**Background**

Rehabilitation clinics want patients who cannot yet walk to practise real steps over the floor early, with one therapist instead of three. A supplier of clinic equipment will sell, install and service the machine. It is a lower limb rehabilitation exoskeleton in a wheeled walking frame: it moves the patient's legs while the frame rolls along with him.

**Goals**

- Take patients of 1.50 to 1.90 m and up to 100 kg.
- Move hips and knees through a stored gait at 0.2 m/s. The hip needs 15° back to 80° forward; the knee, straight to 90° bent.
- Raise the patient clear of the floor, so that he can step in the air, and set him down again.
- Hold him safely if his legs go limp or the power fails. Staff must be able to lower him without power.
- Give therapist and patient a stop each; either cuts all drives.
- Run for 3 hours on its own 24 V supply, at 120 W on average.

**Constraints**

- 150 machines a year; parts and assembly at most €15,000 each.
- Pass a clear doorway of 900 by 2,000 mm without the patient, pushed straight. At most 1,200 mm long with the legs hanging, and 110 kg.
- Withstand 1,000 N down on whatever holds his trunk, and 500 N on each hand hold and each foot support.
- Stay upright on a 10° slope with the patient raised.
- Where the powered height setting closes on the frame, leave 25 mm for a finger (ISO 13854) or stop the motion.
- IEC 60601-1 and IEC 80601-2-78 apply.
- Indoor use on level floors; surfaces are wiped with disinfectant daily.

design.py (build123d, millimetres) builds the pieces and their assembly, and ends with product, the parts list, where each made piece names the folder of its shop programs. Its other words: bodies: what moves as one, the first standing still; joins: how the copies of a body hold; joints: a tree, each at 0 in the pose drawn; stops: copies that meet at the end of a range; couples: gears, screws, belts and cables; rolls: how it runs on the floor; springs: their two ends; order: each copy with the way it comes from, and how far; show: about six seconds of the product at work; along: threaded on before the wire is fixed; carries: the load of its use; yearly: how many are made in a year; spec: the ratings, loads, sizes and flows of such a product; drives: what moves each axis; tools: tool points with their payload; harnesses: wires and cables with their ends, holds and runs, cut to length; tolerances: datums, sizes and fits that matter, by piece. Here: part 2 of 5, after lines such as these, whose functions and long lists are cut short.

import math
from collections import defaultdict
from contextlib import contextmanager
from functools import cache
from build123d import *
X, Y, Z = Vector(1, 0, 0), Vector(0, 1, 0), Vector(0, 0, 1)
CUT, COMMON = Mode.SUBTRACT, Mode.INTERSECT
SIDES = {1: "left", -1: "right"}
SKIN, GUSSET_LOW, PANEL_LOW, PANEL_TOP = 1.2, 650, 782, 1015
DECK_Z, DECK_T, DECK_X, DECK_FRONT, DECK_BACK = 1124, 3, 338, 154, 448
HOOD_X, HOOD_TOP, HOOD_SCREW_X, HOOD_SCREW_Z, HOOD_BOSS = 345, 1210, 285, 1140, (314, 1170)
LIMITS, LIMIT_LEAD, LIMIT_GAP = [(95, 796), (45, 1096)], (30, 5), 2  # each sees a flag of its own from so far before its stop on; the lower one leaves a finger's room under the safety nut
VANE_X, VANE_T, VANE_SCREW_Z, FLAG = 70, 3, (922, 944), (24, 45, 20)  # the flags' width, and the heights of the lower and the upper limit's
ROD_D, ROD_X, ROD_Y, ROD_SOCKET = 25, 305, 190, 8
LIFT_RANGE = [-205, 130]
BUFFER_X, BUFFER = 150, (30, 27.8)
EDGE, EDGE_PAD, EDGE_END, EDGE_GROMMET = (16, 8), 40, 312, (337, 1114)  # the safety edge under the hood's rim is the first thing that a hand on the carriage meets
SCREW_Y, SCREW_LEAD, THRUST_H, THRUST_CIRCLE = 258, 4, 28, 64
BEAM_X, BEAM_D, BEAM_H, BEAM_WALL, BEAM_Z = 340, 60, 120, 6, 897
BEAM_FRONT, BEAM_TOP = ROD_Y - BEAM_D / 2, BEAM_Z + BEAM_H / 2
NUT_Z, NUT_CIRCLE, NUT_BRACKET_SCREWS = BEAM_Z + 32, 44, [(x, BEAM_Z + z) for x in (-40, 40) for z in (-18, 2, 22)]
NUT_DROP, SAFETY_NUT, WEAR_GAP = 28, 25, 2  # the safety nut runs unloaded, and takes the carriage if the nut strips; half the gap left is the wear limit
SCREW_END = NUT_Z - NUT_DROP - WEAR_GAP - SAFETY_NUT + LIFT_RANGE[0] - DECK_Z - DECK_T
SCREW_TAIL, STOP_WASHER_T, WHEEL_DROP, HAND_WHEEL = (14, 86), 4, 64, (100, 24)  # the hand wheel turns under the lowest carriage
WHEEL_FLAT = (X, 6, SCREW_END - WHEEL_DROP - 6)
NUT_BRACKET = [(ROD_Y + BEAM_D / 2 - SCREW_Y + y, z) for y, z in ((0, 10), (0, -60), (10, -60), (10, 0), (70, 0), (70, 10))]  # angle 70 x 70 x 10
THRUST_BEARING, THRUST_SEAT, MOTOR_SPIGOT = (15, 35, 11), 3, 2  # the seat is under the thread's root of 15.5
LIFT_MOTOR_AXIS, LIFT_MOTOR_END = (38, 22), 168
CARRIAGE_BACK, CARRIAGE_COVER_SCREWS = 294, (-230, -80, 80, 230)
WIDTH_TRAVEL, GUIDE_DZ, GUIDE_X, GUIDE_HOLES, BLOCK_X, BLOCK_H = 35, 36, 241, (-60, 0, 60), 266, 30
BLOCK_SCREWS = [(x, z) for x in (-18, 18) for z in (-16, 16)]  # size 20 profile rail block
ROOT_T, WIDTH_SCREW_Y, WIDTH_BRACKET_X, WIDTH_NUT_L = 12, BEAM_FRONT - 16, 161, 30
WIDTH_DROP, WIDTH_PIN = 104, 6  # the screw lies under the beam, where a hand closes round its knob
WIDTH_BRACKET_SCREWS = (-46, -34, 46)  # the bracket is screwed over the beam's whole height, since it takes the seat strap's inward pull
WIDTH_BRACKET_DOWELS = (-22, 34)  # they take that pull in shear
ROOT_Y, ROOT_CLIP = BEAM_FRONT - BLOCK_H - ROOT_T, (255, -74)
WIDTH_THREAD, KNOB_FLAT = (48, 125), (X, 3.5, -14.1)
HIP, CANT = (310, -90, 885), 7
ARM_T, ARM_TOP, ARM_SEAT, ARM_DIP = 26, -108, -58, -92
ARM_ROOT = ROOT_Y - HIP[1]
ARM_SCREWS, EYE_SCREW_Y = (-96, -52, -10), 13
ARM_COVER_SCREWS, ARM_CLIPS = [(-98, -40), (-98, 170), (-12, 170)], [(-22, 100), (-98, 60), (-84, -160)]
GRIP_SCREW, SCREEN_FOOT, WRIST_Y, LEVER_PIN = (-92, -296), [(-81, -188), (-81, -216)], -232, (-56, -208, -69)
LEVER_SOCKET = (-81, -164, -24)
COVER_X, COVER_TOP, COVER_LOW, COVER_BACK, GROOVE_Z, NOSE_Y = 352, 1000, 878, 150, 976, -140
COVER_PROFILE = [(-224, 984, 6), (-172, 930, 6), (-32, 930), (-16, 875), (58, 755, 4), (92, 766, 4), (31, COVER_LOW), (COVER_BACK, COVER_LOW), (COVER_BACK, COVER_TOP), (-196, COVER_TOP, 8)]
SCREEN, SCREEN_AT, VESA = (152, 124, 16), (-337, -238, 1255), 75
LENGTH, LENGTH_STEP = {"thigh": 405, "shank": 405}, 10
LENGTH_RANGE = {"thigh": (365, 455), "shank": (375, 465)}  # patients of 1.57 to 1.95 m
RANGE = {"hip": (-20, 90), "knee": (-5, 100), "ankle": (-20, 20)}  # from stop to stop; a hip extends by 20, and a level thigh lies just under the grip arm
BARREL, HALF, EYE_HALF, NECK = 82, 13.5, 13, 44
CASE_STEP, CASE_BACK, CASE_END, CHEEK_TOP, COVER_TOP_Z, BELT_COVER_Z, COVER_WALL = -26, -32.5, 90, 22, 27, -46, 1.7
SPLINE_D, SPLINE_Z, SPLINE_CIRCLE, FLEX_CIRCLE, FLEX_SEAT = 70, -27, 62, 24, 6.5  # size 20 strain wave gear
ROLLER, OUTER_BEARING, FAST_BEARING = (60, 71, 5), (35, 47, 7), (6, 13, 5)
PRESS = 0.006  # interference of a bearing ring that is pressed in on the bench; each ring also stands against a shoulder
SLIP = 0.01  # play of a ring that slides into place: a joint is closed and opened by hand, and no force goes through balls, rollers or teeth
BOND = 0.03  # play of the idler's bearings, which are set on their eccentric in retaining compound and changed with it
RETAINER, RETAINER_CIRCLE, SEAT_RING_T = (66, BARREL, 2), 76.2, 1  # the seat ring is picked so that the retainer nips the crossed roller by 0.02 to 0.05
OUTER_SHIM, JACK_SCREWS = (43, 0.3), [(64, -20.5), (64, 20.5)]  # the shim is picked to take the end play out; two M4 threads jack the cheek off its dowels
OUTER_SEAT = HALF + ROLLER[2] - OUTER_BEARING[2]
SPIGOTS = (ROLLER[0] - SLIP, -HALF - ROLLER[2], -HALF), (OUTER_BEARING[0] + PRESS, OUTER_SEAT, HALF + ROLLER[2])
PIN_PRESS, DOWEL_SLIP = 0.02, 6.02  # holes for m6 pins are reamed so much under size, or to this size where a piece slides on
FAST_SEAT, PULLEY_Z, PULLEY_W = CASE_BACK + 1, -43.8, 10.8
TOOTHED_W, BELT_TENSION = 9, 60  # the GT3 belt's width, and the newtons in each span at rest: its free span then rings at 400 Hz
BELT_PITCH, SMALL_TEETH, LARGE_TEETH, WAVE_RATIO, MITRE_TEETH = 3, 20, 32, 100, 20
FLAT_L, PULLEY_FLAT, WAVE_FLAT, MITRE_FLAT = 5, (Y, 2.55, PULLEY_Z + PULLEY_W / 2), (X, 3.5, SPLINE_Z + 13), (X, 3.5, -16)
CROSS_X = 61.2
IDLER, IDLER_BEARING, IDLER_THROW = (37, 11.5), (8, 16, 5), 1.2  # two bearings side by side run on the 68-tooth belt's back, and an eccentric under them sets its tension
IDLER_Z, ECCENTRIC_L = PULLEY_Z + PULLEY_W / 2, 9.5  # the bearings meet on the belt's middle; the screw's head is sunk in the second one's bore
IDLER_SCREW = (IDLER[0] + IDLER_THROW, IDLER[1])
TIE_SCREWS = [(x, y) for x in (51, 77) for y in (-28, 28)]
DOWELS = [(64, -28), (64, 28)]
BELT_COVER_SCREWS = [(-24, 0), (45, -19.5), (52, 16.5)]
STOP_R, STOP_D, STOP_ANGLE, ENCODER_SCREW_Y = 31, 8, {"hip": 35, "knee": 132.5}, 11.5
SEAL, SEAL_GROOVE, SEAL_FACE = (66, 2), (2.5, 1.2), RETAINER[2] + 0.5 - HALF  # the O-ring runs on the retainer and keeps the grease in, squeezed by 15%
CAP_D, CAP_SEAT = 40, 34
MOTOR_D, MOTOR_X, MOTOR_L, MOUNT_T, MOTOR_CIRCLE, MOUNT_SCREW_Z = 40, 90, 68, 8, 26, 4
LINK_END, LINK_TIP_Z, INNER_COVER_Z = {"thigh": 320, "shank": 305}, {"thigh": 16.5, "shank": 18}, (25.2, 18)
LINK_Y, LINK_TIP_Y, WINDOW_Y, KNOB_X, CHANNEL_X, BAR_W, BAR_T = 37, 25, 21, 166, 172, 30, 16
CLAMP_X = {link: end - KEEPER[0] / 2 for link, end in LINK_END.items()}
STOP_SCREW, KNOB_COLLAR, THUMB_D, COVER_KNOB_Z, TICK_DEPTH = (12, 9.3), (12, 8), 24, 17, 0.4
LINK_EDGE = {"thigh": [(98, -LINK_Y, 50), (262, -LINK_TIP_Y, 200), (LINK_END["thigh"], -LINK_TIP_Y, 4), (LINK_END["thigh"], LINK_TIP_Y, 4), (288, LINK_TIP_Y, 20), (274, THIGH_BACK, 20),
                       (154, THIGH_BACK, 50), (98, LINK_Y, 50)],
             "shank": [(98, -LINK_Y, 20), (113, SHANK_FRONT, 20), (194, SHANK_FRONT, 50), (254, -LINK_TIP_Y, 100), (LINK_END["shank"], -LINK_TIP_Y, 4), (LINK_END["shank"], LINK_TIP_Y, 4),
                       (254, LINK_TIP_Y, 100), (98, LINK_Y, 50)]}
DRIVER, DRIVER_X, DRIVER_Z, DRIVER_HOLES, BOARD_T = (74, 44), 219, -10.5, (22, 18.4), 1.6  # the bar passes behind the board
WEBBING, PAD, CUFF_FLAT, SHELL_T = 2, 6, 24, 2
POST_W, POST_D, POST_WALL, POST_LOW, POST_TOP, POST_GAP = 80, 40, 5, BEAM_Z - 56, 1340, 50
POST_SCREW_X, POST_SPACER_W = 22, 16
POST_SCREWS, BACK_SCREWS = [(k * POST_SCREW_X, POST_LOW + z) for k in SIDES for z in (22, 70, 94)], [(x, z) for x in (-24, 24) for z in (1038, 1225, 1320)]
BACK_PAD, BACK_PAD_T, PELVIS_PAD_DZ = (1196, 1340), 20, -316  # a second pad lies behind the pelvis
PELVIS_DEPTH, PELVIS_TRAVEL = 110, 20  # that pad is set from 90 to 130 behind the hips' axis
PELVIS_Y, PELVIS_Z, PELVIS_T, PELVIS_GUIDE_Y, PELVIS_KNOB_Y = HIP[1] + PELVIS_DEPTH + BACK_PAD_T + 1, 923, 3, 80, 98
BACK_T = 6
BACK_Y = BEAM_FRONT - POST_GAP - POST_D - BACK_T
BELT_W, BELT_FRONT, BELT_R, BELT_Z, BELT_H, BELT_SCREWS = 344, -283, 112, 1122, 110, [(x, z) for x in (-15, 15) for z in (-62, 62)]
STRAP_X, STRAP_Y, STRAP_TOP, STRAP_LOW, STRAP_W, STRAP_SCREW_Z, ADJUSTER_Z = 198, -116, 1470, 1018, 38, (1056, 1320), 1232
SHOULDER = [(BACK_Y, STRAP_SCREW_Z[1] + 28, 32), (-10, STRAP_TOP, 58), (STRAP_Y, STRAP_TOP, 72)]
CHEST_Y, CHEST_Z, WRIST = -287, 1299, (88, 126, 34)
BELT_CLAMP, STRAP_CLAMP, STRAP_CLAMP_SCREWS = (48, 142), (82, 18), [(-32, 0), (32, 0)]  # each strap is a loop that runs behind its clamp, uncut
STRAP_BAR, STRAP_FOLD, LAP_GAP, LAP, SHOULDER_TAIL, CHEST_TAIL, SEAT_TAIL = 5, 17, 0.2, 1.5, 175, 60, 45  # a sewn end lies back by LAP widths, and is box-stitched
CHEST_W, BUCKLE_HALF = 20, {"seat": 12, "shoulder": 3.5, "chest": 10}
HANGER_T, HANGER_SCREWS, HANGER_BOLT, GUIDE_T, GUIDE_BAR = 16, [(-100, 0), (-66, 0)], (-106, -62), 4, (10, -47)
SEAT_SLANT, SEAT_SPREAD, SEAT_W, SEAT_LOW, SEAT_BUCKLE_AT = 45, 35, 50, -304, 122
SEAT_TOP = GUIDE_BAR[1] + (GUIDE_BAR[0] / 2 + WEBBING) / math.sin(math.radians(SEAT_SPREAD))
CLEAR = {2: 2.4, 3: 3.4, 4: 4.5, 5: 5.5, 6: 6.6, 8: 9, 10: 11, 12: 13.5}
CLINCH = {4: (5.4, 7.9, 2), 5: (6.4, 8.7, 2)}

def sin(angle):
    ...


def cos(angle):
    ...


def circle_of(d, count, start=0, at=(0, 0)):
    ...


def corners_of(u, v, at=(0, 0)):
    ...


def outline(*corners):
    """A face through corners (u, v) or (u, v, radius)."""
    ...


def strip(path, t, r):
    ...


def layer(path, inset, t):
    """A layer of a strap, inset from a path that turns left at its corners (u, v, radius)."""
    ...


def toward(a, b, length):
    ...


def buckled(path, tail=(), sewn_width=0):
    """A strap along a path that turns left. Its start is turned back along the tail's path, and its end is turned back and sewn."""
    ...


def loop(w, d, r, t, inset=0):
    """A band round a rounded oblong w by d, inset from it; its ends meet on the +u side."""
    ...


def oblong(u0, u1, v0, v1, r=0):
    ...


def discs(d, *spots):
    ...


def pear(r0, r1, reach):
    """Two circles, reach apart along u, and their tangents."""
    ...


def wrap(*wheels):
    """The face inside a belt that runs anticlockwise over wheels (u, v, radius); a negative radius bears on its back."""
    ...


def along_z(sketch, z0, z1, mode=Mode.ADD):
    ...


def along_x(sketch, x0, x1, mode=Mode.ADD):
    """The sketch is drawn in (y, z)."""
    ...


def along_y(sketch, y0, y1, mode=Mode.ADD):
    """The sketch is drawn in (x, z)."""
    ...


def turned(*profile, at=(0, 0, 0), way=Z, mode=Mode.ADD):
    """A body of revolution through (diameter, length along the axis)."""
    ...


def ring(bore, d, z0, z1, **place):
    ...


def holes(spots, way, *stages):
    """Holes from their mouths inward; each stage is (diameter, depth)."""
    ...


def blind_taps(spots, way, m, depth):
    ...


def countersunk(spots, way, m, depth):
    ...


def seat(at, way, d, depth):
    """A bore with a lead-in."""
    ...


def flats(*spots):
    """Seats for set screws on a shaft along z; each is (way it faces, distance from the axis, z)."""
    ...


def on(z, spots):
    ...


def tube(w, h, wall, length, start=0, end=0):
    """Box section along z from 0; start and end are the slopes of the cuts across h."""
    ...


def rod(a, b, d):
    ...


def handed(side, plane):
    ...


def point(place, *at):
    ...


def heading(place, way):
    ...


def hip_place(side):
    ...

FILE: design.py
def make_safety_edge():
    (w, h), front = EDGE, DECK_FRONT - SKIN
    with BuildPart() as p:
        along_z(strip([(-HOOD_X, EDGE_END), (-HOOD_X, front), (HOOD_X, front), (HOOD_X, EDGE_END)], w, 1), -h, 0)
        fillet(p.edges().group_by(Axis.Z)[0], 2)
        for k in SIDES:  # a pad over each buffer
            along_z(oblong(k * BUFFER_X - EDGE_PAD / 2, k * BUFFER_X + EDGE_PAD / 2, front + w / 2, ROD_Y + EDGE_PAD / 2), -h, 0)
    return p.part


def make_carriage_cover():
    top = BEAM_TOP + SKIN
    with BuildPart() as p:
        along_x(strip([(CARRIAGE_BACK, BEAM_TOP - BEAM_H + BEAM_WALL), (CARRIAGE_BACK, top), (BEAM_FRONT, top)], SKIN, 2), -BEAM_X, BEAM_X)
        for k in SIDES:
            along_z(oblong(k * ROD_X - 26, k * ROD_X + 26, BEAM_FRONT - 10, ROD_Y + 26, 5), BEAM_TOP, top, CUT)
        holes([(0, SCREW_Y, BEAM_TOP)], Z, (26, SKIN))
        holes([(k * BUFFER_X, ROD_Y, BEAM_TOP) for k in SIDES], Z, (CLEAR[8], SKIN))
        holes([(x, ROD_Y, BEAM_TOP) for x in CARRIAGE_COVER_SCREWS], Z, (5, SKIN))
        holes([(VANE_X, CARRIAGE_BACK, z) for z in VANE_SCREW_Z], -Y, (CLINCH[4][0], SKIN))
    return p.part


def make_limit_vane():
    (low_x, low_z), (high_x, high_z), (w, tall, h) = *LIMITS, FLAG
    low, high = low_z - LIFT_RANGE[0] - LIMIT_LEAD[0], high_z - LIFT_RANGE[1] + LIMIT_LEAD[1]
    a, b, foot = VANE_X - 9, VANE_X + 9, VANE_SCREW_Z[0] - 9
    with BuildPart() as p:
        along_y(outline(*[(x, z, 2) for x, z in ((a, foot), (b, foot), (b, low - 14), (b + 6, low), (low_x + w / 2, low), (low_x + w / 2, low + tall), (low_x - w / 2, low + tall),
                                                 (a, high), (high_x - w / 2, high), (high_x - w / 2, high - h), (a, high - h))]), 0, VANE_T)
        holes([(VANE_X, 0, z) for z in VANE_SCREW_Z], Y, (CLEAR[4], VANE_T))
    return p.part


def make_carriage_end(side):
    y, z = BEAM_D / 2 - BEAM_WALL - 0.15, BEAM_H / 2 - BEAM_WALL - 0.15
    front, back, low = COVER_BACK + 3, CARRIAGE_BACK + 1, BEAM_Z - BEAM_H / 2 - 1
    with BuildPart() as p:
        along_x(outline((front, low, 4), (back, low, 4), (back, GROOVE_Z, 4), (back - 24, COVER_TOP, 4), (front, COVER_TOP, 4)), BEAM_X, COVER_X)
        fillet(p.edges().group_by(Axis.X)[-1], 2)
        along_x(oblong(front, back, BEAM_TOP + 3, COVER_TOP), BEAM_X, HOOD_X + 3, CUT)  # its upper edge rises past the hood
        along_x(oblong(ROD_Y - y, ROD_Y + y, BEAM_Z - z, BEAM_Z + z, 2), BEAM_X - 11, BEAM_X)
        along_x(oblong(ROD_Y - y + 3, ROD_Y + y - 3, BEAM_Z - z + 3, BEAM_Z + z - 3, 2), BEAM_X - 11, COVER_X - 3, CUT)
        along_x(oblong(ROD_Y + BEAM_D / 2, CARRIAGE_BACK - 3, BEAM_Z - z, BEAM_Z + z, 2), BEAM_X, COVER_X - 3, CUT)
        along_x(oblong(COVER_BACK, CARRIAGE_BACK - 14, GROOVE_Z - 3, GROOVE_Z + 3), COVER_X - 2.2, COVER_X, CUT)
        handed(side, Plane.YZ)
    return p.part


def make_nut_bracket():
    with BuildPart() as p:
        along_x(outline(*NUT_BRACKET), -52, 52)
        holes([(0, 0, 0)], Z, (30.5, 10))
        holes(on(0, circle_of(NUT_CIRCLE, 4, 45)), Z, (5, 10))
        holes([(x, NUT_BRACKET[0][0], z - NUT_Z) for x, z in NUT_BRACKET_SCREWS], Y, (CLEAR[6], 10))
    return p.part


def make_lift_nut():
    with BuildPart() as p:
        turned((20.1, -NUT_DROP), (30, -NUT_DROP), (30, -10), (54, -10), (54, 0), (30, 0), (30, 17), (20.1, 17))
        holes(on(0, circle_of(NUT_CIRCLE, 4, 45)), -Z, (CLEAR[5], 10))
        along_z(oblong(-16, 16, -4.1, 4.1), -NUT_DROP, 3 * WEAR_GAP - NUT_DROP, CUT)
    return p.part


def make_safety_nut():  # two dogs in the nut's slots keep it from turning
    with BuildPart() as p:
        ring(20.1, 30, -WEAR_GAP - SAFETY_NUT, 2 * WEAR_GAP)
        for k in SIDES:
            along_z(oblong(-16, 16, k * 4, k * 16), -WEAR_GAP, 2 * WEAR_GAP, CUT)
    return p.part


def make_lift_screw():
    tail, end, journal = SCREW_TAIL[0] - 0.04, SCREW_END - SCREW_TAIL[1], THRUST_BEARING[0]
    with BuildPart() as p:
        turned((0, end), (tail - 1, end), (tail, end + 0.5), (tail, SCREW_END), (20, SCREW_END), (20, THRUST_SEAT), (journal, THRUST_SEAT), (journal, 25), (12, 25), (12, 64), (0, 64))
        along_z(oblong(5, 7, -6, 6), 29, 64, CUT)
        flats(WHEEL_FLAT)
        blind_taps([(0, 0, end)], Z, 8, 19)
    return p.part


def make_hand_wheel():  # it lowers the patient when the power is off, 4 a turn; 50 N on its rim slip the brake
    (d, h), bore = HAND_WHEEL, SCREW_TAIL[0]
    with BuildPart() as p:
        turned((bore, 0), (28, 0), (28, -14, 2), (d - 26, -14), (d - 24, -10, 2), (d, -10, 6), (d, -h, 6), (d - 24, -h, 2), (d - 26, -20), (28, -20), (28, -h), (bore, -h))
        holes([(14, 0, -6)], -X, (5, 8))
    return p.part


def make_thrust_housing():
    bore, recess = THRUST_BEARING[1] - PRESS, THRUST_H - MOTOR_SPIGOT - 0.5
    with BuildPart() as p:
        turned((30, -3), (43, -3), (44, -2.5), (44, 0), (79, 0), (80, 0.5), (80, THRUST_H - 0.5), (79, THRUST_H), (41, THRUST_H), (40, THRUST_H - 0.5), (40, recess),
               (bore + 1, recess), (bore, recess - 0.5), (bore, THRUST_SEAT), (30, THRUST_SEAT))
        holes(on(0, circle_of(THRUST_CIRCLE, 4, 45)), Z, (CLEAR[6], THRUST_H))
    return p.part


def make_thrust_spacer():  # the gearmotor's spigot holds the bearing down through it
    with BuildPart() as p:
        ring(30, THRUST_BEARING[1] - 0.1, 0, THRUST_H - MOTOR_SPIGOT - THRUST_SEAT - THRUST_BEARING[2] - 0.25)
    return p.part


def make_lift_gearmotor():
    with BuildPart() as p:
        turned((0, -MOTOR_SPIGOT), (39.9, -MOTOR_SPIGOT), (39.9, 0), (80, 0), (80, 44, 5), (0, 44))
        turned((0, -42), (34, -42), (34, 44), (56, 44), (56, LIFT_MOTOR_END, 3), (0, LIFT_MOTOR_END), at=(0, *LIFT_MOTOR_AXIS), way=X)  # worm, motor and brake
        holes([(0, 0, -MOTOR_SPIGOT)], Z, (24.1, 42))
        holes(on(0, circle_of(THRUST_CIRCLE, 4, 45)), Z, (6, 13))
    return p.part


def make_lift_output():
    with BuildPart() as p:
        ring(12.04, 24, 1.5, 39.9)
        along_z(oblong(5.02, 7, -5, 5), 1.5, 39.9)
    return p.part


# Pelvis

def make_width_rail():
    with BuildPart() as p:
        along_x(outline((-10, 0), (10, 0), (10, 6), (7, 9), (10, 12), (10, 17.5), (-10, 17.5), (-10, 12), (-7, 9), (-10, 6)), -70, 70)
        holes([(x, 0, 17.5) for x in GUIDE_HOLES], -Z, (6, 17.5), (9.5, 8.5))
    return p.part


def make_width_block():
    with BuildPart() as p:
        along_x(oblong(-22, 22, 4.6, BLOCK_H, 1), -38.5, 38.5)
        along_x(outline((-10.05, 0), (10.05, 0), (10.05, 6.02), (7.07, 9), (10.05, 11.98), (10.05, 17.55), (-10.05, 17.55), (-10.05, 11.98), (-7.07, 9), (-10.05, 6.02)), -40, 40, CUT)
        holes(on(BLOCK_H, BLOCK_SCREWS), -Z, (5, 6), (4.2, 8))
    return p.part


def make_root_plate(side):
    """Drawn in (x, height over the beam's middle); z runs forward from the blocks."""
    arm = [point(hip_place(1), x, 0, 0) for x in ARM_SCREWS]
    with BuildPart() as p:
        along_z(outline((238, -62, 10), (248, -120, 6), (284, -120, 6), (296, -62, 10), (326, -18, 10), (338, 95, 4), (304, 95, 6), (284, 61, 10), (238, 61, 6)), 0, ROOT_T)
        holes([(BLOCK_X + x, k * GUIDE_DZ + z, ROOT_T) for x, z in BLOCK_SCREWS for k in (1, -1)], -Z, (CLEAR[5], ROOT_T), (9.5, 1))
        holes([(BLOCK_X + k * 8, side * k * 9 - WIDTH_DROP, 0) for k in (1, -1)], Z, (CLEAR[4], ROOT_T))
        holes([(BLOCK_X, 0, 0)], Z, (WIDTH_PIN - PIN_PRESS, ROOT_T))
        countersunk([(a.X, a.Z - BEAM_Z, 0) for a in arm], Z, 8, ROOT_T)
        holes([(*ROOT_CLIP, 0)], Z, (4, ROOT_T))
        handed(side, Plane.YZ)
    return p.part


def make_width_nut():
    with BuildPart() as p:
        along_z(oblong(-WIDTH_NUT_L / 2, WIDTH_NUT_L / 2, -13, 13, 1), 0, BLOCK_H - 2)
        holes([(-WIDTH_NUT_L / 2, 0, WIDTH_SCREW_Y - ROOT_Y - ROOT_T)], X, (10, WIDTH_NUT_L))
        blind_taps([(k * 8, -k * 9, 0) for k in (1, -1)], Z, 4, 9)
    return p.part


def make_width_bracket():
    with BuildPart() as p:
        along_z(oblong(-8, 8, -11, WIDTH_DROP + WIDTH_BRACKET_SCREWS[-1] + 8, 2), 0, 25)
        holes([(-8, 0, BEAM_FRONT - WIDTH_SCREW_Y)], X, (8, 16))
        holes([(0, WIDTH_DROP + z, 0) for z in WIDTH_BRACKET_SCREWS], Z, (CLEAR[5], 25))
        holes([(0, WIDTH_DROP + z, 0) for z in WIDTH_BRACKET_DOWELS], Z, (6 - PIN_PRESS, 25))
    return p.part


def make_width_screw():
    with BuildPart() as p:
        turned((0, -26), (7, -26), (7.95, -25.5), (7.95, 8.1), (14, 8.1), (14, WIDTH_THREAD[0] - 5), (10, WIDTH_THREAD[0] - 5), (10, WIDTH_THREAD[1] - 1), (8, WIDTH_THREAD[1]), (0, WIDTH_THREAD[1]))
        flats(KNOB_FLAT)
    return p.part


def make_width_knob():
    with BuildPart() as p:
        turned((8, 0), (20, 0), (20, 12), (40, 14), (40, 30), (36, 32), (0, 32), (0, 20), (8, 20))  # knurled
        holes([(10, 0, 6)], -X, (4, 7))
    return p.part


def make_arm_beam():
    half = ARM_T / 2
    with BuildPart() as p:
        along_z(outline((ARM_TOP, ARM_ROOT), (ARM_TOP, -165, 10), (ARM_DIP, -194, 10), (ARM_DIP, -270, 6), (-102, -280, 3), (-102, -310, 4), (-84, -310, 4), (-70, -272, 10), (-70, -215, 40),
                        (-63, -110, 40), (-63, -40, 9), (-54, -29, 3), (-54, 56, 12), (0, 86, 12), (0, ARM_ROOT)), -half, half)
        along_z(oblong(ARM_SEAT, 0, -NECK / 2 - 0.05, NECK / 2 + 0.05, 3.2), -half, half, CUT)
        along_z(outline((-86, 76, 8), (-86, 172, 8), (-24, 172, 8), (-24, 122, 8), (-64, 76, 8)), -half, half, CUT)
        along_z(oblong(-96, -75, -146, -56, 8), -half, half, CUT)
        holes([(ARM_TOP, k * EYE_SCREW_Y, 0) for k in (1, -1)], X, (CLEAR[8], ARM_SEAT - ARM_TOP), (14, 15))
        blind_taps([(x, ARM_ROOT, 0) for x in ARM_SCREWS], -Y, 8, 20)
        holes(on(half, ARM_COVER_SCREWS), -Z, (CLEAR[4], ARM_T))
        holes(on(half, HANGER_SCREWS), -Z, (CLEAR[6], ARM_T))
        for k in (1, -1):
            holes(on(k * half, ARM_CLIPS + SCREEN_FOOT + [GRIP_SCREW]), -k * Z, (4, 10), (3.3, ARM_T))
        blind_taps([(ARM_DIP, WRIST_Y, 0)], X, 4, 9)
    return p.part


def make_arm_cover(side):
    hip = hip_place(1)
    outward = heading(hip, Z)
    with BuildPart() as p:
        along_x(outline((NOSE_Y, COVER_PROFILE[2][1]), *COVER_PROFILE[2:-1], (NOSE_Y, COVER_TOP)), COVER_X - 3, COVER_X)
        along_x(oblong(NOSE_Y, COVER_BACK, COVER_TOP - 3, COVER_TOP), COVER_X - 22, COVER_X)
        along_x(oblong(NOSE_Y - 12, NOSE_Y + 8, 934, COVER_TOP - 4), COVER_X - 5, COVER_X - 3)  # tongue for the nose
        along_x(strip([(8, 992), (8, 874, 20), (70, 768)], 3, 0), COVER_X - 10, COVER_X - 3)  # rib
        along_x(strip([(-68.6, 933.2), (-37, GROOVE_Z - 5), (COVER_BACK, GROOVE_Z - 5)], 10, 2), COVER_X - 6, COVER_X - 3)  # floor of the groove
        for x, y in ARM_COVER_SCREWS:
            foot = point(hip, x, y, ARM_T / 2)
            rod(foot, foot + outward * (COVER_X - 2.2 - foot.X) / cos(CANT), 12)
            holes([foot], outward, (5, 10))
        along_x(strip([(-69, 936), (-38, GROOVE_Z - 3), (COVER_BACK, GROOVE_Z - 3)], 6, 2), COVER_X - 4, COVER_X, CUT)
        handed(side, Plane.YZ)
    return p.part


def make_arm_nose(side):
    with BuildPart() as p:
        along_x(outline(*COVER_PROFILE[:2], (NOSE_Y, COVER_PROFILE[2][1]), (NOSE_Y, COVER_TOP), COVER_PROFILE[-1]), 282, COVER_X)
        along_x(outline((-220.5, 983), (-171, 932), (NOSE_Y, 932), (NOSE_Y, COVER_TOP - 2), (-195, COVER_TOP - 2)), 284, COVER_X - 3, CUT)
        extrude(hip_place(1) * Pos(0, -49, 0) * (Plane.XZ * oblong(ARM_TOP - 1, -30, -24, ARM_T / 2 + 1)), 100, dir=-Y, mode=CUT)
        handed(side, Plane.YZ)
    return p.part


def make_handgrip():
    with BuildPart() as p:
        along_y(outline((-142, -31, 7), (-78, -19, 4), (-78, 19, 4), (-142, 31, 7)), -324, -274)
        fillet(p.edges().group_by(Axis.Y)[0] + p.edges().group_by(Axis.Y)[-1], 3)
        along_z(outline((-102.3, -270), (-102.3, -310.3), (-83.7, -310.3), (-69, -270)), -ARM_T / 2 - 0.2, ARM_T / 2 + 0.2, CUT)
        along_y(outline((-137, -24, 3), (-107, -19, 3), (-107, 19, 3), (-137, 24, 3)), -319, -279, CUT)
        holes([(-100, GRIP_SCREW[1], 0)], -X, (12, 10))
        for k in (1, -1):
            holes([(*GRIP_SCREW, k * 30)], -k * Z, (CLEAR[4], 20), (8.4, 13))
    return p.part


def make_stop_pendant():
    (x, y0), (_, y1) = SCREEN_FOOT
    u, v, z = LEVER_PIN
    with BuildPart() as p:
        along_x(oblong(-180, -146, z - 17, z + 17, 4), -64, 20)
        along_z(oblong(x - 9, x + 9, y1 - 7, y0 + 14, 3), -ARM_T / 2 - 4, -ARM_T / 2)
        along_y(outline((x - 9, -ARM_T / 2), (x - 9, z - 10, 10), (-60, z - 10), (-60, z + 15), (x + 9, -ARM_T / 2)), y0 + 9, y0 + 24)
        holes(on(-ARM_T / 2, SCREEN_FOOT), -Z, (CLEAR[4], 4))
        along_z(oblong(u - 6, u + 6, v - 7, -175, 3), z - 4, z + 4)
        ring(0, 4, -9, 9, at=LEVER_PIN)
        ring(8, 11.4, 0, 7, at=LEVER_SOCKET, way=-Y, mode=CUT)  # M8 socket
    return p.part


def make_stop_lever():
    with BuildPart() as p:
        along_y(outline((-12, -9), (72, -5, 2), (72, 5, 2), (-12, 9)), -7, 5)
        along_z(oblong(-13, 10, -8, 8), -4.2, 4.2, CUT)
        holes([(0, 0, -10)], Z, (4.1, 20))
    return p.part


SCREEN_PIVOT = Vector(SCREEN_AT) + Vector(0, -34, -16)


def make_screen_arm():
    hip = Pos(-SCREEN_PIVOT) * hip_place(-1)
    (x, y0), (_, y1) = SCREEN_FOOT
    foot = point(hip, x, -(y0 + y1) / 2, ARM_T / 2 + 2)
    knuckles = [point(hip, x, -(y0 + y1) / 2, 62), Vector(-44, -4, -132), Vector(-36, -34, -100), Vector(-17, -6, -12)]
    with BuildPart() as p:
        extrude(hip * Pos(0, 0, ARM_T / 2) * oblong(x - 10, x + 10, -y0 - 7, -y1 + 7, 4), 4, dir=heading(hip, Z))
        holes([point(hip, x, -y, ARM_T / 2) for y in (y0, y1)], heading(hip, Z), (CLEAR[4], 4))
        for a, b, d in zip([foot, *knuckles], knuckles, (13, 14, 12, 22)):
            rod(a, b, d)
        with Locations(*knuckles[:3]):
            Sphere(14)
        turned((0, -32), (30, -32, 3), (30, -6.1), (8, -6.1), (8, 6.1), (20, 6.1), (20, 14, 2), (0, 14), way=X)
        ring(8, 60, -6.1, 6.1, way=X, mode=CUT)
    return p.part


def make_screen_mount():
    back, up = SCREEN_AT[1] - SCREEN[2] / 2 - SCREEN_PIVOT.Y, SCREEN_AT[2] - SCREEN_PIVOT.Z
    with BuildPart() as p:
        along_y(oblong(-45, 45, up - 45, up + 45, 7), back - 3, back)
        along_x(outline((-10, -10, 9), (back - 1, -10), (back - 1, 10), (-10, 10, 9)), -6, 6)
        holes([(-6, 0, 0)], X, (8.1, 12))
        holes([(x, back, z) for x, z in corners_of(VESA / 2, VESA / 2, (0, up))], -Y, (CLEAR[4], 3))  # VESA 75
        along_y(oblong(-20, 20, -16, up + 26, 5), back - 5, back - 3)
        for k in SIDES:
            along_y(oblong(k * VESA / 2 - 2, k * VESA / 2 + 2, up - 22, up + 22, 1.9), back - 5, back - 3)
    return p.part


def make_screen():
    w, h, t = SCREEN
    with BuildPart() as p:
        along_z(oblong(-w / 2, w / 2, -h / 2, h / 2, 7), -t / 2, t / 2)
        fillet(p.edges().group_by(Axis.Z)[-1], 3)
        along_z(oblong(8 - w / 2, w / 2 - 8, 9 - h / 2, h / 2 - 9), -t / 2, 0.6 - t / 2, CUT)
        holes(on(t / 2, corners_of(VESA / 2, VESA / 2)), -Z, (4, 7))
        ring(8, 11.4, 0, 7, at=(12, -h / 2, -1), way=Y, mode=CUT)  # M8 socket
        along_x(oblong(10 - h / 2, 23.2 - h / 2, -3.8, 2), w / 2 - 9, w / 2, CUT)  # USB-A socket
        along_z(oblong(-w, w, -h, h) - oblong(0.5 - w / 2, w / 2 - 0.5, 0.5 - h / 2, h / 2 - 0.5, 6.5), 0.6 - t / 2, 1.1 - t / 2, CUT)  # the bezel's seam
    return p.part


# Back support and harness

def belt_screws():
    return [(x, BELT_Z + z) for x, z in BELT_SCREWS]


def seat_place(side):
    """The bolt of a seat strap's guide; z runs up the strap."""
    x, z = HANGER_BOLT
    return Pos(point(hip_place(side), x, -side * (HANGER_T + GUIDE_T) / 2, z)) * Rot(0, side * SEAT_SLANT, 0)


def seat_run(length, k=-1):
    """A point so far down the front (k = -1) or rear run of a seat strap."""
    return k * length * sin(SEAT_SPREAD), SEAT_TOP - length * cos(SEAT_SPREAD)


SEAT = [seat_run(SEAT_BUCKLE_AT + BUCKLE_HALF["seat"]), (*seat_run(198), 50), (-52, SEAT_LOW, 50), (44, SEAT_LOW, 55), (*seat_run(168, 1), 70), (0, SEAT_TOP, GUIDE_BAR[0] / 2 + WEBBING),
        seat_run(SEAT_BUCKLE_AT - BUCKLE_HALF["seat"])]


def strap_clamps():
    return [Pos(s * STRAP_X, 0, z) for s in SIDES for z in STRAP_SCREW_Z]


def strap_screws(y):
    return [point(place, x, y, z) for place in strap_clamps() for x, z in STRAP_CLAMP_SCREWS]


def make_back_post():
    with BuildPart() as p:
        tube(POST_W, POST_D, POST_WALL, POST_TOP - POST_LOW)
        holes([(x, -POST_D / 2, z - POST_LOW) for x, z in POST_SCREWS], Y, (CLEAR[6], POST_D), (11, POST_WALL))
        holes([(x, -POST_D / 2, z - POST_LOW) for x, z in BACK_SCREWS + belt_screws()], Y, (6, POST_WALL))
        for y, m in ((PELVIS_GUIDE_Y, 4), (PELVIS_KNOB_Y, 6)):
            holes([(-POST_W / 2, y - BACK_Y - BACK_T - POST_D / 2, PELVIS_Z - POST_LOW)], X, (m, POST_W))
    return p.part


def make_post_spacer():
    with BuildPart() as p:
        along_z(oblong(-POST_SPACER_W / 2, POST_SPACER_W / 2, -POST_GAP / 2, POST_GAP / 2), 10, 104)
        holes([(0, -POST_GAP / 2, z - POST_LOW) for x, z in POST_SCREWS if x > 0], Y, (CLEAR[6], POST_GAP))
    return p.part


def make_post_plug():
    x, y = POST_W / 2 - POST_WALL, POST_D / 2 - POST_WALL
    with BuildPart() as p:
        along_z(oblong(-POST_W / 2, POST_W / 2, -POST_D / 2, POST_D / 2, POST_WALL + 1), 0, 4)
        along_z(oblong(-x, x, -y, y, 2), -12, 0)
        along_z(oblong(2 - x, x - 2, 2 - y, y - 2), -12, 0, CUT)
    return p.part

def make_back_plate():
    wing, (low, high) = STRAP_X + STRAP_CLAMP[0] / 2 + 2, STRAP_SCREW_Z
    half = [(70, low - 29, 30), (wing, low - 14, 10), (wing, low + 14, 10), (70, low + 50, 25), (70, BACK_PAD[0] - 10, 20),
            (116, BACK_PAD[0] + 6, 20), (116, high - 70, 30), (wing, high - 14, 10), (wing, high + 22, 10)]
    with BuildPart() as p:
        along_y(outline(*half, *[(-x, z, r) for x, z, r in half[::-1]]), 0, BACK_T)
        holes([(x, 0, z) for x, z in BACK_SCREWS + belt_screws()] + strap_screws(0), Y, (CLEAR[6], BACK_T))
    return p.part


def make_webbing_clamp(size, screws):
    with BuildPart() as p:
        along_y(oblong(-size[0] / 2, size[0] / 2, -size[1] / 2, size[1] / 2, 6), -BACK_T, 0)
        holes([(x, 0, z) for x, z in screws], -Y, (CLEAR[6], BACK_T))
    return p.part


def make_back_pad():
    with BuildPart() as p:
        along_y(oblong(-115, 115, *BACK_PAD, 30), -BACK_PAD_T, 0)
        holes([(x, 0, z) for x, z in BACK_SCREWS if z > BELT_Z], -Y, (16, BACK_PAD_T))
    return p.part


def make_back_pad_cover():
    with BuildPart() as p:
        along_y(oblong(-115, 115, *BACK_PAD, 30), -BACK_PAD_T - 1, -BACK_PAD_T)
    return p.part


def make_pelvis_plate():
    with BuildPart() as p:
        along_y(oblong(-110, 110, BACK_PAD[0] + 5, BACK_PAD[1] - 5, 25), 0, SHELL_T)
    return p.part


def make_pelvis_bracket():  # it straddles the post; each slot slides on a screw's head and a knob's stud
    half, end = POST_W / 2 + 0.2 + PELVIS_T, PELVIS_KNOB_Y + PELVIS_TRAVEL + 13
    with BuildPart() as p:
        along_z(strip([(-half, end), (-half, PELVIS_Y + SHELL_T), (half, PELVIS_Y + SHELL_T), (half, end)], PELVIS_T, PELVIS_T), -20, 70)
        along_x(outline((PELVIS_Y, -20), (end, -20, 10), (end, 16, 10), (PELVIS_Y + 22, 70, 10), (PELVIS_Y, 70)), -half, half, COMMON)
        along_x(oblong(PELVIS_GUIDE_Y - PELVIS_TRAVEL - 3.5, PELVIS_KNOB_Y + PELVIS_TRAVEL + 3, -3.65, 3.65, 3.65), -half, half, CUT)
    return p.part


def make_seat_hanger():  # the arm's cable passes between its feet
    (x, z), foot, (upper, _), (lower, _) = HANGER_BOLT, -ARM_T / 2, *HANGER_SCREWS
    with BuildPart() as p:
        along_z(outline((upper - 8, foot), (upper + 8, foot), (upper + 8, foot - 20, 6), (lower - 8, foot - 20, 6), (lower - 8, foot), (lower + 8, foot), (lower + 8, foot - 28, 10),
                        (x, z - 17, 12), (x - 17, z, 12), (upper - 8, z + 20, 10)), -HANGER_T / 2, HANGER_T / 2)
        holes([(x, z, HANGER_T / 2)], -Z, (8, HANGER_T))
        blind_taps([(u, foot, 0) for u in (upper, lower)], -Y, 6, 16)
    return p.part


def make_strap_guide():
    (d, z), half = GUIDE_BAR, SEAT_W / 2 + 1
    with BuildPart() as p:
        along_y(outline((0, 20, 12), (-half - 9, z + 18, 8), (-half - 9, z - d / 2, 5), (half + 9, z - d / 2, 5), (half + 9, z + 18, 8)), -GUIDE_T / 2, GUIDE_T / 2)
        along_y(oblong(-half, half, z - d, z + d), -GUIDE_T / 2, GUIDE_T / 2, CUT)
        along_x(discs(d, (0, z)), -half - 2, half + 2)
        holes([(0, -GUIDE_T / 2, 0)], Y, (8.5, GUIDE_T))
    return p.part


def band(w, d, r, t, inset, width, hole=0):
    """A band along z whose ends meet; the hole is in its +v side."""
    with BuildPart() as p:
        along_z(loop(w, d, r, t, inset), -width / 2, width / 2)
        if hole:
            holes([(0, d / 2, 0)], -Y, (hole, inset + t))
    return p.part


def hook_tab(w, d, r, width):
    """It is sewn to one end of a band, and closes on the loop face of the other."""
    with BuildPart() as p:
        along_z(strip([(w / 2 - r - 6, -d / 2 - 1), (w / 2 + 1, -d / 2 - 1), (w / 2 + 1, d / 2 - r)], 1, r), -width / 2, width / 2)
    return p.part


def lining(w, d, r, t, width, plate):
    """The pad inside a band; on the +v side it covers a plate that lies on the band."""
    with BuildPart() as p:
        along_z(Pos(0, -plate / 2) * loop(w, d - plate, r, t, WEBBING), -width / 2, width / 2)
    return p.part


def belt_path(back, end):
    """From the belt's inner end round the waist to its right side."""
    a, front = BELT_W / 2, BELT_FRONT + WEBBING + 1
    inner = WEBBING + 1 - a
    return [(inner, BELT_FRONT + BELT_R + 2), (inner, front, BELT_R - WEBBING - 1), (a, front, BELT_R), (a, back, BELT_R), (-a, back, BELT_R), (-a, *end)]


def make_belt():  # its ends lap by 290 and its outside is loop cloth, for waists of 750 to 1300
    with BuildPart() as p:
        along_z(layer([*belt_path(BACK_Y, (BELT_FRONT, BELT_R)), (BELT_W / 2 - BELT_R, BELT_FRONT)], 0, WEBBING), 6 - BELT_H / 2, BELT_H / 2 - 6)
    return p.part


def make_belt_hook_patch():  # under the belt's outer end
    x, z = BELT_W / 2 - BELT_R - 2, BELT_H / 2 - 10
    with BuildPart() as p:
        along_y(oblong(x - 100, x, -z, z, 6), BELT_FRONT + WEBBING, BELT_FRONT + WEBBING + 1)
    return p.part


def make_belt_pad():
    with BuildPart() as p:
        along_z(layer(belt_path(BACK_Y - BACK_T, [BELT_FRONT + BELT_R + 3]), WEBBING, 8), -BELT_H / 2, BELT_H / 2)
    return p.part


def belt_flap(out, margin):
    """A layer of the hook flap that is sewn to the belt's side and draws it tight."""
    x, half = BELT_W / 2 + out + 1, BELT_H / 2 - 10 - margin
    with BuildPart() as p:
        along_z(strip([(26 + margin, -out - 1), (x, -out - 1), (x, 225 - margin)], 1, BELT_R + out), -half, half)
        along_y(oblong(26 + margin, 300, -half, half, 14 - margin), -10, 250, COMMON)
    return p.part


def make_belt_hook_tape():
    return belt_flap(0, 0)


def make_belt_flap():
    return belt_flap(1, 5)


def make_seat_strap():  # its tail sets the loop from 620 to 830 round
    tail = [*SEAT[:3], toward(SEAT[2], SEAT[3], SEAT_TAIL)]
    with BuildPart() as p:
        along_x(buckled(SEAT, tail, SEAT_W), -SEAT_W / 2, SEAT_W / 2)
    return p.part


def make_seat_pad():
    with BuildPart() as p:
        along_x(layer([toward(SEAT[1], SEAT[2], 36), *SEAT[2:5], toward(SEAT[4], SEAT[5], 50)], WEBBING, 8), -SEAT_W / 2 - 7, SEAT_W / 2 + 7)
    return p.part


def make_buckle(which, width):
    """A bar for the sewn end and one for the tail, which a third bar jams; the latch lies between them. z = 0 is the strap's outside."""
    half, x = BUCKLE_HALF[which], width / 2 + 0.5
    jam, latch = -half - STRAP_FOLD - 1, half - WEBBING - 1.5
    with BuildPart() as p:
        for k in SIDES:
            along_x(oblong(jam - 8, half + STRAP_BAR + 2, -WEBBING, STRAP_BAR + WEBBING + 0.5, 2), k * x, k * (x + 4.5))
            along_x(oblong(k * half, k * (half + STRAP_BAR), 0, STRAP_BAR, 2), -x, x)
        along_x(oblong(jam - 6, jam, LAP_GAP + WEBBING, STRAP_BAR + WEBBING, 1.5), -x, x)
        if latch:
            along_x(oblong(-latch, latch, -WEBBING, STRAP_BAR + WEBBING + 0.5, 2), -x - 7, x + 7)
    return p.part


def make_shoulder_strap():
    half = BUCKLE_HALF["shoulder"]
    path = [(STRAP_Y, ADJUSTER_Z - half), (STRAP_Y, STRAP_LOW, 22), (BACK_Y, STRAP_LOW, 18), *SHOULDER, (STRAP_Y, ADJUSTER_Z + half)]
    with BuildPart() as p:
        along_x(buckled(path, [path[0], toward(*path[:2], SHOULDER_TAIL)], STRAP_W), -STRAP_W / 2, STRAP_W / 2)
    return p.part


def shoulder_layer(inset, t, width, low):
    start = (Vector(SHOULDER[0][:2]) + Vector(SHOULDER[1][:2]) * 3) / 4
    with BuildPart() as p:
        along_x(layer([(start.X, start.Y), *SHOULDER[1:], (STRAP_Y, low)], inset, t), -width / 2, width / 2)
    return p.part


def make_shoulder_facing():
    return shoulder_layer(WEBBING, 1, 50, ADJUSTER_Z + 18)


def make_shoulder_pad():
    return shoulder_layer(WEBBING + 1, 8, 62, ADJUSTER_Z + 13)


def make_chest_strap(side):
    """The left one has the tail, and the right one is sewn to the buckle."""
    y = STRAP_Y - LAP_GAP - 2 * WEBBING
    path = [(side * x, *rest) for x, *rest in ((BUCKLE_HALF["chest"], CHEST_Y), (110, CHEST_Y, 62), (STRAP_X - 34, y, 14), (STRAP_X + 14, y))][::side]
    with BuildPart() as p:
        along_z(buckled(path, [*path[:2], toward(*path[1:3], CHEST_TAIL)]) if side > 0 else buckled(path, sewn_width=CHEST_W), -CHEST_W / 2, CHEST_W / 2)
    return p.part


def make_chest_loop():
    with BuildPart() as p:
        along_x(oblong(-WEBBING - LAP_GAP - 1.5, WEBBING + 1.5, -12, 12, 1), -4, 4)
        along_x(oblong(-WEBBING - LAP_GAP, WEBBING, -10.5, 10.5), -4, 4, CUT)
    return p.part


def make_wrist_strap():
    return band(*WRIST, WEBBING, 0, 60, CLEAR[4])


def make_wrist_pad():
    return band(*WRIST, 4, WEBBING, 70, 14)


def make_wrist_tab():
    return hook_tab(*WRIST, 56)


# Hip and knee drive: motor, mitre gears, toothed belt, strain wave gear

def fork_outline(inset=0, edge=None):
    """The barrel, running out into the link."""
    r, y = BARREL / 2 - inset, LINK_Y - inset
    edge = edge or [(CASE_END - inset, -y, 2), (CASE_END - inset, y, 2)]
    with BuildSketch() as s:
        add(pear(r, y, 42))
        add(outline((42, -y), *edge, (42, y)))
    return s.sketch


def link_edge(link, inset):
    """The outline of a link's covers."""
    return [(min(x, LINK_END[link] - inset), y - math.copysign(inset, y), *r) for x, y, *r in LINK_EDGE[link]]


def make_gear_case():
    with BuildPart() as p:
        along_z(fork_outline(), CASE_STEP, -HALF)
        along_z(pear(BARREL / 2, 17, CROSS_X), CASE_BACK, CASE_STEP)
        seat((0, 0, -HALF), -Z, ROLLER[1] + SLIP, ROLLER[2] + SEAT_RING_T + 0.2)
        blind_taps(on(-HALF, circle_of(RETAINER_CIRCLE, 8, 22.5)), -Z, 2, 5)
        holes([(0, 0, -HALF)], -Z, (SPLINE_D, -HALF - SPLINE_Z))
        holes([(CROSS_X, 0, -HALF)], -Z, (26, -HALF - SPLINE_Z))
        for x in (0, CROSS_X):
            seat((x, 0, SPLINE_Z), -Z, FAST_BEARING[1] + SLIP, SPLINE_Z - FAST_SEAT)
            holes([(x, 0, CASE_BACK)], Z, (11, 2))
        countersunk(on(CASE_BACK, circle_of(SPLINE_CIRCLE, 12, 15)), Z, 3, SPLINE_Z - CASE_BACK)
        holes(on(-HALF, TIE_SCREWS), -Z, (5, -HALF - CASE_STEP))
        holes(on(-HALF, DOWELS), -Z, (6 - PIN_PRESS, -HALF - CASE_STEP))
        holes(on(CASE_BACK, BELT_COVER_SCREWS[:1]), Z, (3, SPLINE_Z - CASE_BACK))
        blind_taps(on(CASE_BACK, BELT_COVER_SCREWS[1:]), Z, 3, 7)
        blind_taps(on(CASE_BACK, [IDLER_SCREW]), Z, 3, 8)
    return p.part


def make_outer_cheek():
    t = CHEEK_TOP - HALF
    with BuildPart() as p:
        along_z(fork_outline(COVER_WALL + 0.4), HALF, CHEEK_TOP)
        seat((0, 0, HALF), Z, OUTER_BEARING[1] + SLIP, SPIGOTS[1][2] - HALF + OUTER_SHIM[1])
        holes([(0, 0, HALF)], Z, (OUTER_SHIM[0], 5.8), (11, t))
        seat((CROSS_X, 0, HALF), Z, FAST_BEARING[1] + SLIP, FAST_BEARING[2] + 0.2)
        holes([(CROSS_X, 0, HALF)], Z, (11, t))
        countersunk(on(CHEEK_TOP, TIE_SCREWS), -Z, 5, t)
        holes(on(HALF, DOWELS), Z, (6, t))
        holes(on(HALF, JACK_SCREWS), Z, (4, t))
        holes([(STOP_R * cos(a), k * STOP_R * sin(a), HALF) for a in STOP_ANGLE.values() for k in SIDES], Z, (STOP_D - PIN_PRESS, t))
        holes([(0, k * ENCODER_SCREW_Y, HALF) for k in (1, -1)], Z, (3, t))
    return p.part


def make_roller_retainer():
    bore, d, t = RETAINER
    with BuildPart() as p:
        ring(bore, d, 0, t)
        countersunk(on(t, circle_of(RETAINER_CIRCLE, 8, 22.5)), -Z, 2, t)
    return p.part


def make_roller_seat_ring():  # it lies on the circular spline, under the whole face of the outer ring
    with BuildPart() as p:
        ring(RETAINER[0], ROLLER[1] - 0.3, 0, SEAT_RING_T)
    return p.part


def eye(joint):
    """The tongue that a fork turns on: bearing seats, the flexspline's room, the seal's groove and the stop slot."""
    low, high = RANGE[joint]
    sweep = (high - low) / 2 - math.degrees(0.5 / STOP_R)
    (inner, _, _), (outer, _, end) = SPIGOTS
    turned((0, -end), (inner - 0.8, -end), (inner, 0.4 - end), (inner, -HALF), (64, -HALF), (64, -EYE_HALF), (BARREL, -EYE_HALF), (BARREL, EYE_HALF),
           (OUTER_BEARING[1] + 2, EYE_HALF), (OUTER_BEARING[1] + 2, OUTER_SEAT - 0.5), (38, OUTER_SEAT - 0.5), (38, OUTER_SEAT), (outer, OUTER_SEAT), (outer, end - 0.4), (outer - 0.8, end), (0, end))
    holes([(0, 0, -end)], Z, (54, end + FLEX_SEAT - 1), (32, end + FLEX_SEAT), (11, end + FLEX_SEAT + 6))
    seat((0, 0, FLEX_SEAT), Z, FAST_BEARING[1] + SLIP, FAST_BEARING[2] + 0.2)
    holes(on(end, circle_of(FLEX_CIRCLE, 8)), -Z, (5, end - FLEX_SEAT))
    holes([(0, 0, end)], -Z, (6.1, 3))
    ring(64, BARREL + 1.5, -EYE_HALF, SEAL_FACE, mode=CUT)
    ring(SEAL[0] - 0.5, SEAL[0] - 0.5 + 2 * SEAL_GROOVE[0], SEAL_FACE, SEAL_FACE + SEAL_GROOVE[1], mode=CUT)
    with BuildSketch() as slot:
        SlotArc(Edge.make_circle(STOP_R, start_angle=-sweep, end_angle=sweep), STOP_D + 1)
    along_z(Rot(0, 0, 180 * (joint == "knee")) * slot.sketch, EYE_HALF - 4.5, EYE_HALF, CUT)


def neck(length, r):
    y = NECK / 2
    return outline((-length, -y, r), (-35, -y, 9), (-29.6, -28.2), (-29.6, 28.2), (-35, y, 9), (-length, y, r))


def make_hip_eye():
    with BuildPart() as p:
        along_z(neck(-ARM_SEAT, 3.5), -EYE_HALF, EYE_HALF)
        eye("hip")
        blind_taps([(ARM_SEAT, k * EYE_SCREW_Y, 0) for k in (1, -1)], X, 8, 17)
    return p.part


def bar_end(link):
    return CHANNEL_X + 1 - LENGTH_RANGE[link][0]


def settings(link):
    return range(LENGTH_RANGE[link][0], LENGTH_RANGE[link][1] + 1, LENGTH_STEP)


def length_ticks(link):
    """Ends of the scale's lines, which are read against the end of the frame."""
    return [[(LINK_END[link] - length, y, BAR_T / 2) for y in (-13, -9 if k % 2 else -6)] for k, length in enumerate(settings(link))][1:]


def length_holes(link):
    """A hole for the knob's stud at each setting, a tick at all but the shortest, and a groove whose ends meet the stop screw."""
    (short, long), x, y = LENGTH_RANGE[link], CLAMP_X[link] + STOP_SCREW[0], STOP_SCREW[1]
    for length in settings(link):
        turned((0, 0), (8.2, 0), (6.2, 1), (6.2, BAR_T), (0, BAR_T), at=(CLAMP_X[link] - length, 0, BAR_T / 2), way=-Z, mode=CUT)
    along_z(oblong(x - long - 2.5, x - short + 2.5, y - 2.8, y + 2.8, 2.8), BAR_T / 2 - 3, BAR_T / 2, CUT)
    for (u, v0, z), (_, v1, _) in length_ticks(link):
        along_y(outline((u - TICK_DEPTH, z), (u, z - TICK_DEPTH), (u + TICK_DEPTH, z)), v0, v1, CUT)
        for v in (v0, v1):
            turned((0, 0), (2 * TICK_DEPTH, 0), (0, TICK_DEPTH), at=(u, v, z), way=-Z, mode=CUT)


def make_thigh_bar():
    y = BAR_W / 2 - 0.05
    with BuildPart() as p:
        along_z(neck(44, 3.5), -EYE_HALF, EYE_HALF)
        along_z(outline((bar_end("thigh"), -y, 4), (-44, -y, 0.9), (-44, -18), (-30, -18), (-30, 18), (-44, 18), (-44, y, 0.9), (bar_end("thigh"), y, 4)), -BAR_T / 2, BAR_T / 2)
        along_z(discs(9, (-47.3, y + 3.1), (-47.3, -y - 3.1)), -EYE_HALF, EYE_HALF, CUT)  # cutter relief
        eye("knee")
        length_holes("thigh")
    return p.part


def make_circular_spline():
    with BuildPart() as p:
        ring(51.7, SPLINE_D - 0.02, 0, 7.5)
        holes(on(0, circle_of(SPLINE_CIRCLE, 12, 15)), Z, (3, 7.5))
    return p.part


def make_flexspline():
    with BuildPart() as p:
        turned((16, 0), (31.98, 0), (31.98, -2), (51.5, -2), (51.5, -33), (50.2, -33), (50.2, -2.7), (33, -2.7), (33, -4), (16, -4))
        holes(on(0, circle_of(FLEX_CIRCLE, 8)), -Z, (CLEAR[5], 4))
    return p.part


def make_wave_generator():
    with BuildPart() as p:
        turned((8, 0), (37, 0), (37, 1), (46, 1), (46, 0), (50, 0), (50, 8), (46, 8), (46, 7), (37, 7), (37, 8), (18, 8), (18, 16), (8, 16))
        holes([(9, 0, 12)], -X, (3, 6))
    return p.part


def fast_journals(shoulder):
    """Diameter and ends of a shaft's two bearing seats."""
    return [(FAST_BEARING[0] + PRESS, z, z + FAST_BEARING[2]) for z in (FAST_SEAT, shoulder)]


def fast_shaft(shoulder, flat):
    (d, start, low), (_, _, end) = fast_journals(shoulder)
    tail = FAST_BEARING[0] - 0.03
    with BuildPart() as p:
        turned((0, PULLEY_Z), (tail - 0.8, PULLEY_Z), (tail, PULLEY_Z + 0.4), (tail, start - 0.5), (d, start), (d, low), (7.4, low), (7.98, low + 0.3), (7.98, shoulder - 0.3), (7.4, shoulder),
               (d, shoulder), (d, end - 0.4), (d - 0.8, end), (0, end))
        flats(PULLEY_FLAT, flat)
    return p.part


def make_input_shaft():
    return fast_shaft(FLEX_SEAT, WAVE_FLAT)


def make_cross_shaft():
    return fast_shaft(HALF, MITRE_FLAT)


def pulley_d(teeth):
    return teeth * BELT_PITCH / math.pi - 0.76


def make_pulley(teeth, flanged):
    d = pulley_d(teeth)
    with BuildPart() as p:
        ring(FAST_BEARING[0], d, 0, PULLEY_W)
        along_z(discs(1.8, *circle_of(d - 0.6, teeth)), 0, PULLEY_W, CUT)
        for z in (0, PULLEY_W - 0.6) * flanged:
            ring(d - 4, d + 3, z, z + 0.6)
        holes([(d / 2, 0, PULLEY_W / 2)], -X, (3, d / 2 - 2))
    return p.part


def make_toothed_belt():
    large, small, back = pulley_d(LARGE_TEETH) / 2 + 0.02, pulley_d(SMALL_TEETH) / 2 + 0.02, 1.3
    with BuildPart() as p:
        for t, mode in ((back, Mode.ADD), (0, CUT)):
            along_z(wrap((0, 0, large + t), (CROSS_X, 0, small + t), (*IDLER, t - back - IDLER_BEARING[1] / 2 - 0.02)), -TOOTHED_W / 2, TOOTHED_W / 2, mode)
    return p.part


def make_idler_eccentric():
    d, collar = IDLER_BEARING[0] - BOND, CASE_BACK - IDLER_Z - IDLER_BEARING[2]
    with BuildPart() as p:
        turned((0, 0), (10, 0), (10, collar), (d, collar), (d, ECCENTRIC_L - 0.3), (d - 0.6, ECCENTRIC_L), (0, ECCENTRIC_L))
        holes([(IDLER_THROW, 0, 0)], Z, (3.2, ECCENTRIC_L))
        holes([(-2.4, 0, 0)], Z, (1.5, ECCENTRIC_L))  # for a pin spanner
    return p.part


def make_mitre_gear():
    """Module 1; the pitch cone's apex is the origin."""
    r, toe = MITRE_TEETH / 2, 0.7
    flank = [(-1.6, 0.96), (-0.6, 0.89), (0, 0.73), (0.5, 0.54), (1, 0.3)]
    heel = [Vector(r + h * cos(45), k * w, r - h * sin(45)) for k, side in ((1, flank), (-1, flank[::-1])) for h, w in side]
    root, rise = 2 * (r - 1.25 * cos(45)), r + 1.25 * sin(45)
    tooth = Solid.make_loft([Wire.make_polygon([v * f for v in heel]) for f in (1, toe)], ruled=True)
    with BuildPart() as p:
        turned((8, rise * 0.69), (root * 0.69, rise * 0.69), (root * 1.01, rise * 1.01), (root * 1.01, 12.5), (16, 12.5), (16, 20), (8, 20))
        with PolarLocations(0, MITRE_TEETH):
            add(tooth)
        holes([(8, 0, 16)], -X, (3, 5))
    return p.part


def make_motor():
    with BuildPart() as p:
        turned((8.1, 2), (13.96, 2), (13.96, 0), (MOTOR_D, 0), (MOTOR_D, -56), (38, -56), (38, -MOTOR_L, 1), (0, -MOTOR_L), (0, -56), (8.1, -56), (8.1, -50), (21, -50), (21, -8), (8.1, -8))
        holes(on(0, circle_of(MOTOR_CIRCLE, 4, 45)), -Z, (3, 6))
    return p.part


def make_motor_rotor():
    with BuildPart() as p:
        turned((0, -55.9), (8, -55.9), (8, -49), (20, -49), (20, -9), (8, -9), (8, 20.5), (7, 21), (0, 21))
        along_z(oblong(MITRE_FLAT[1], 5, -4, 4), 6, 21, CUT)
    return p.part


def make_motor_mount():
    y = WINDOW_Y - 0.03
    with BuildPart() as p:
        along_z(oblong(0.2 - HALF, HALF - 0.2, -y, y, 2), 0, MOUNT_T)
        seat((0, 0, 0), Z, 14, MOUNT_T)
        holes(on(0, circle_of(MOTOR_CIRCLE, 4, 45)), Z, (CLEAR[3], MOUNT_T))
        for k in (1, -1):
            blind_taps([(x, k * y, MOUNT_T / 2) for x in (-MOUNT_SCREW_Z, MOUNT_SCREW_Z)], -k * Y, 3, 10)
    return p.part


def make_encoder():
    with BuildPart() as p:
        ring(0, 30, 0, BOARD_T)
        along_z(oblong(-2.5, 2.5, -2, 2), -1.7, 0)
        holes([(0, k * ENCODER_SCREW_Y, 0) for k in (1, -1)], Z, (3.2, BOARD_T))
    return p.part


def make_belt_cover():
    with BuildPart() as p:
        along_z(pear(BARREL / 2, 17, CROSS_X), BELT_COVER_Z, CASE_BACK)
        fillet(p.edges().group_by(Axis.Z)[0], 4)
        along_z(pear(BARREL / 2 - 2.5, 14.5, CROSS_X), BELT_COVER_Z + COVER_WALL, CASE_BACK, CUT)
        along_z(discs(9, *BELT_COVER_SCREWS), BELT_COVER_Z + 1.5, CASE_BACK)
        holes(on(BELT_COVER_Z, BELT_COVER_SCREWS), Z, (CLEAR[3], CASE_BACK - BELT_COVER_Z), (6.4, CASE_BACK - 3 - BELT_COVER_Z))
        holes([(0, 0, BELT_COVER_Z)], Z, (CAP_SEAT + 0.2, COVER_WALL))
    return p.part


def make_joint_cap():
    with BuildPart() as p:
        turned((0, -0.9), (CAP_SEAT - 0.6, -0.9), (CAP_SEAT, -0.6), (CAP_SEAT, 0), (CAP_D, 0), (CAP_D, 1), (CAP_D - 2, 2), (0, 2))
    return p.part
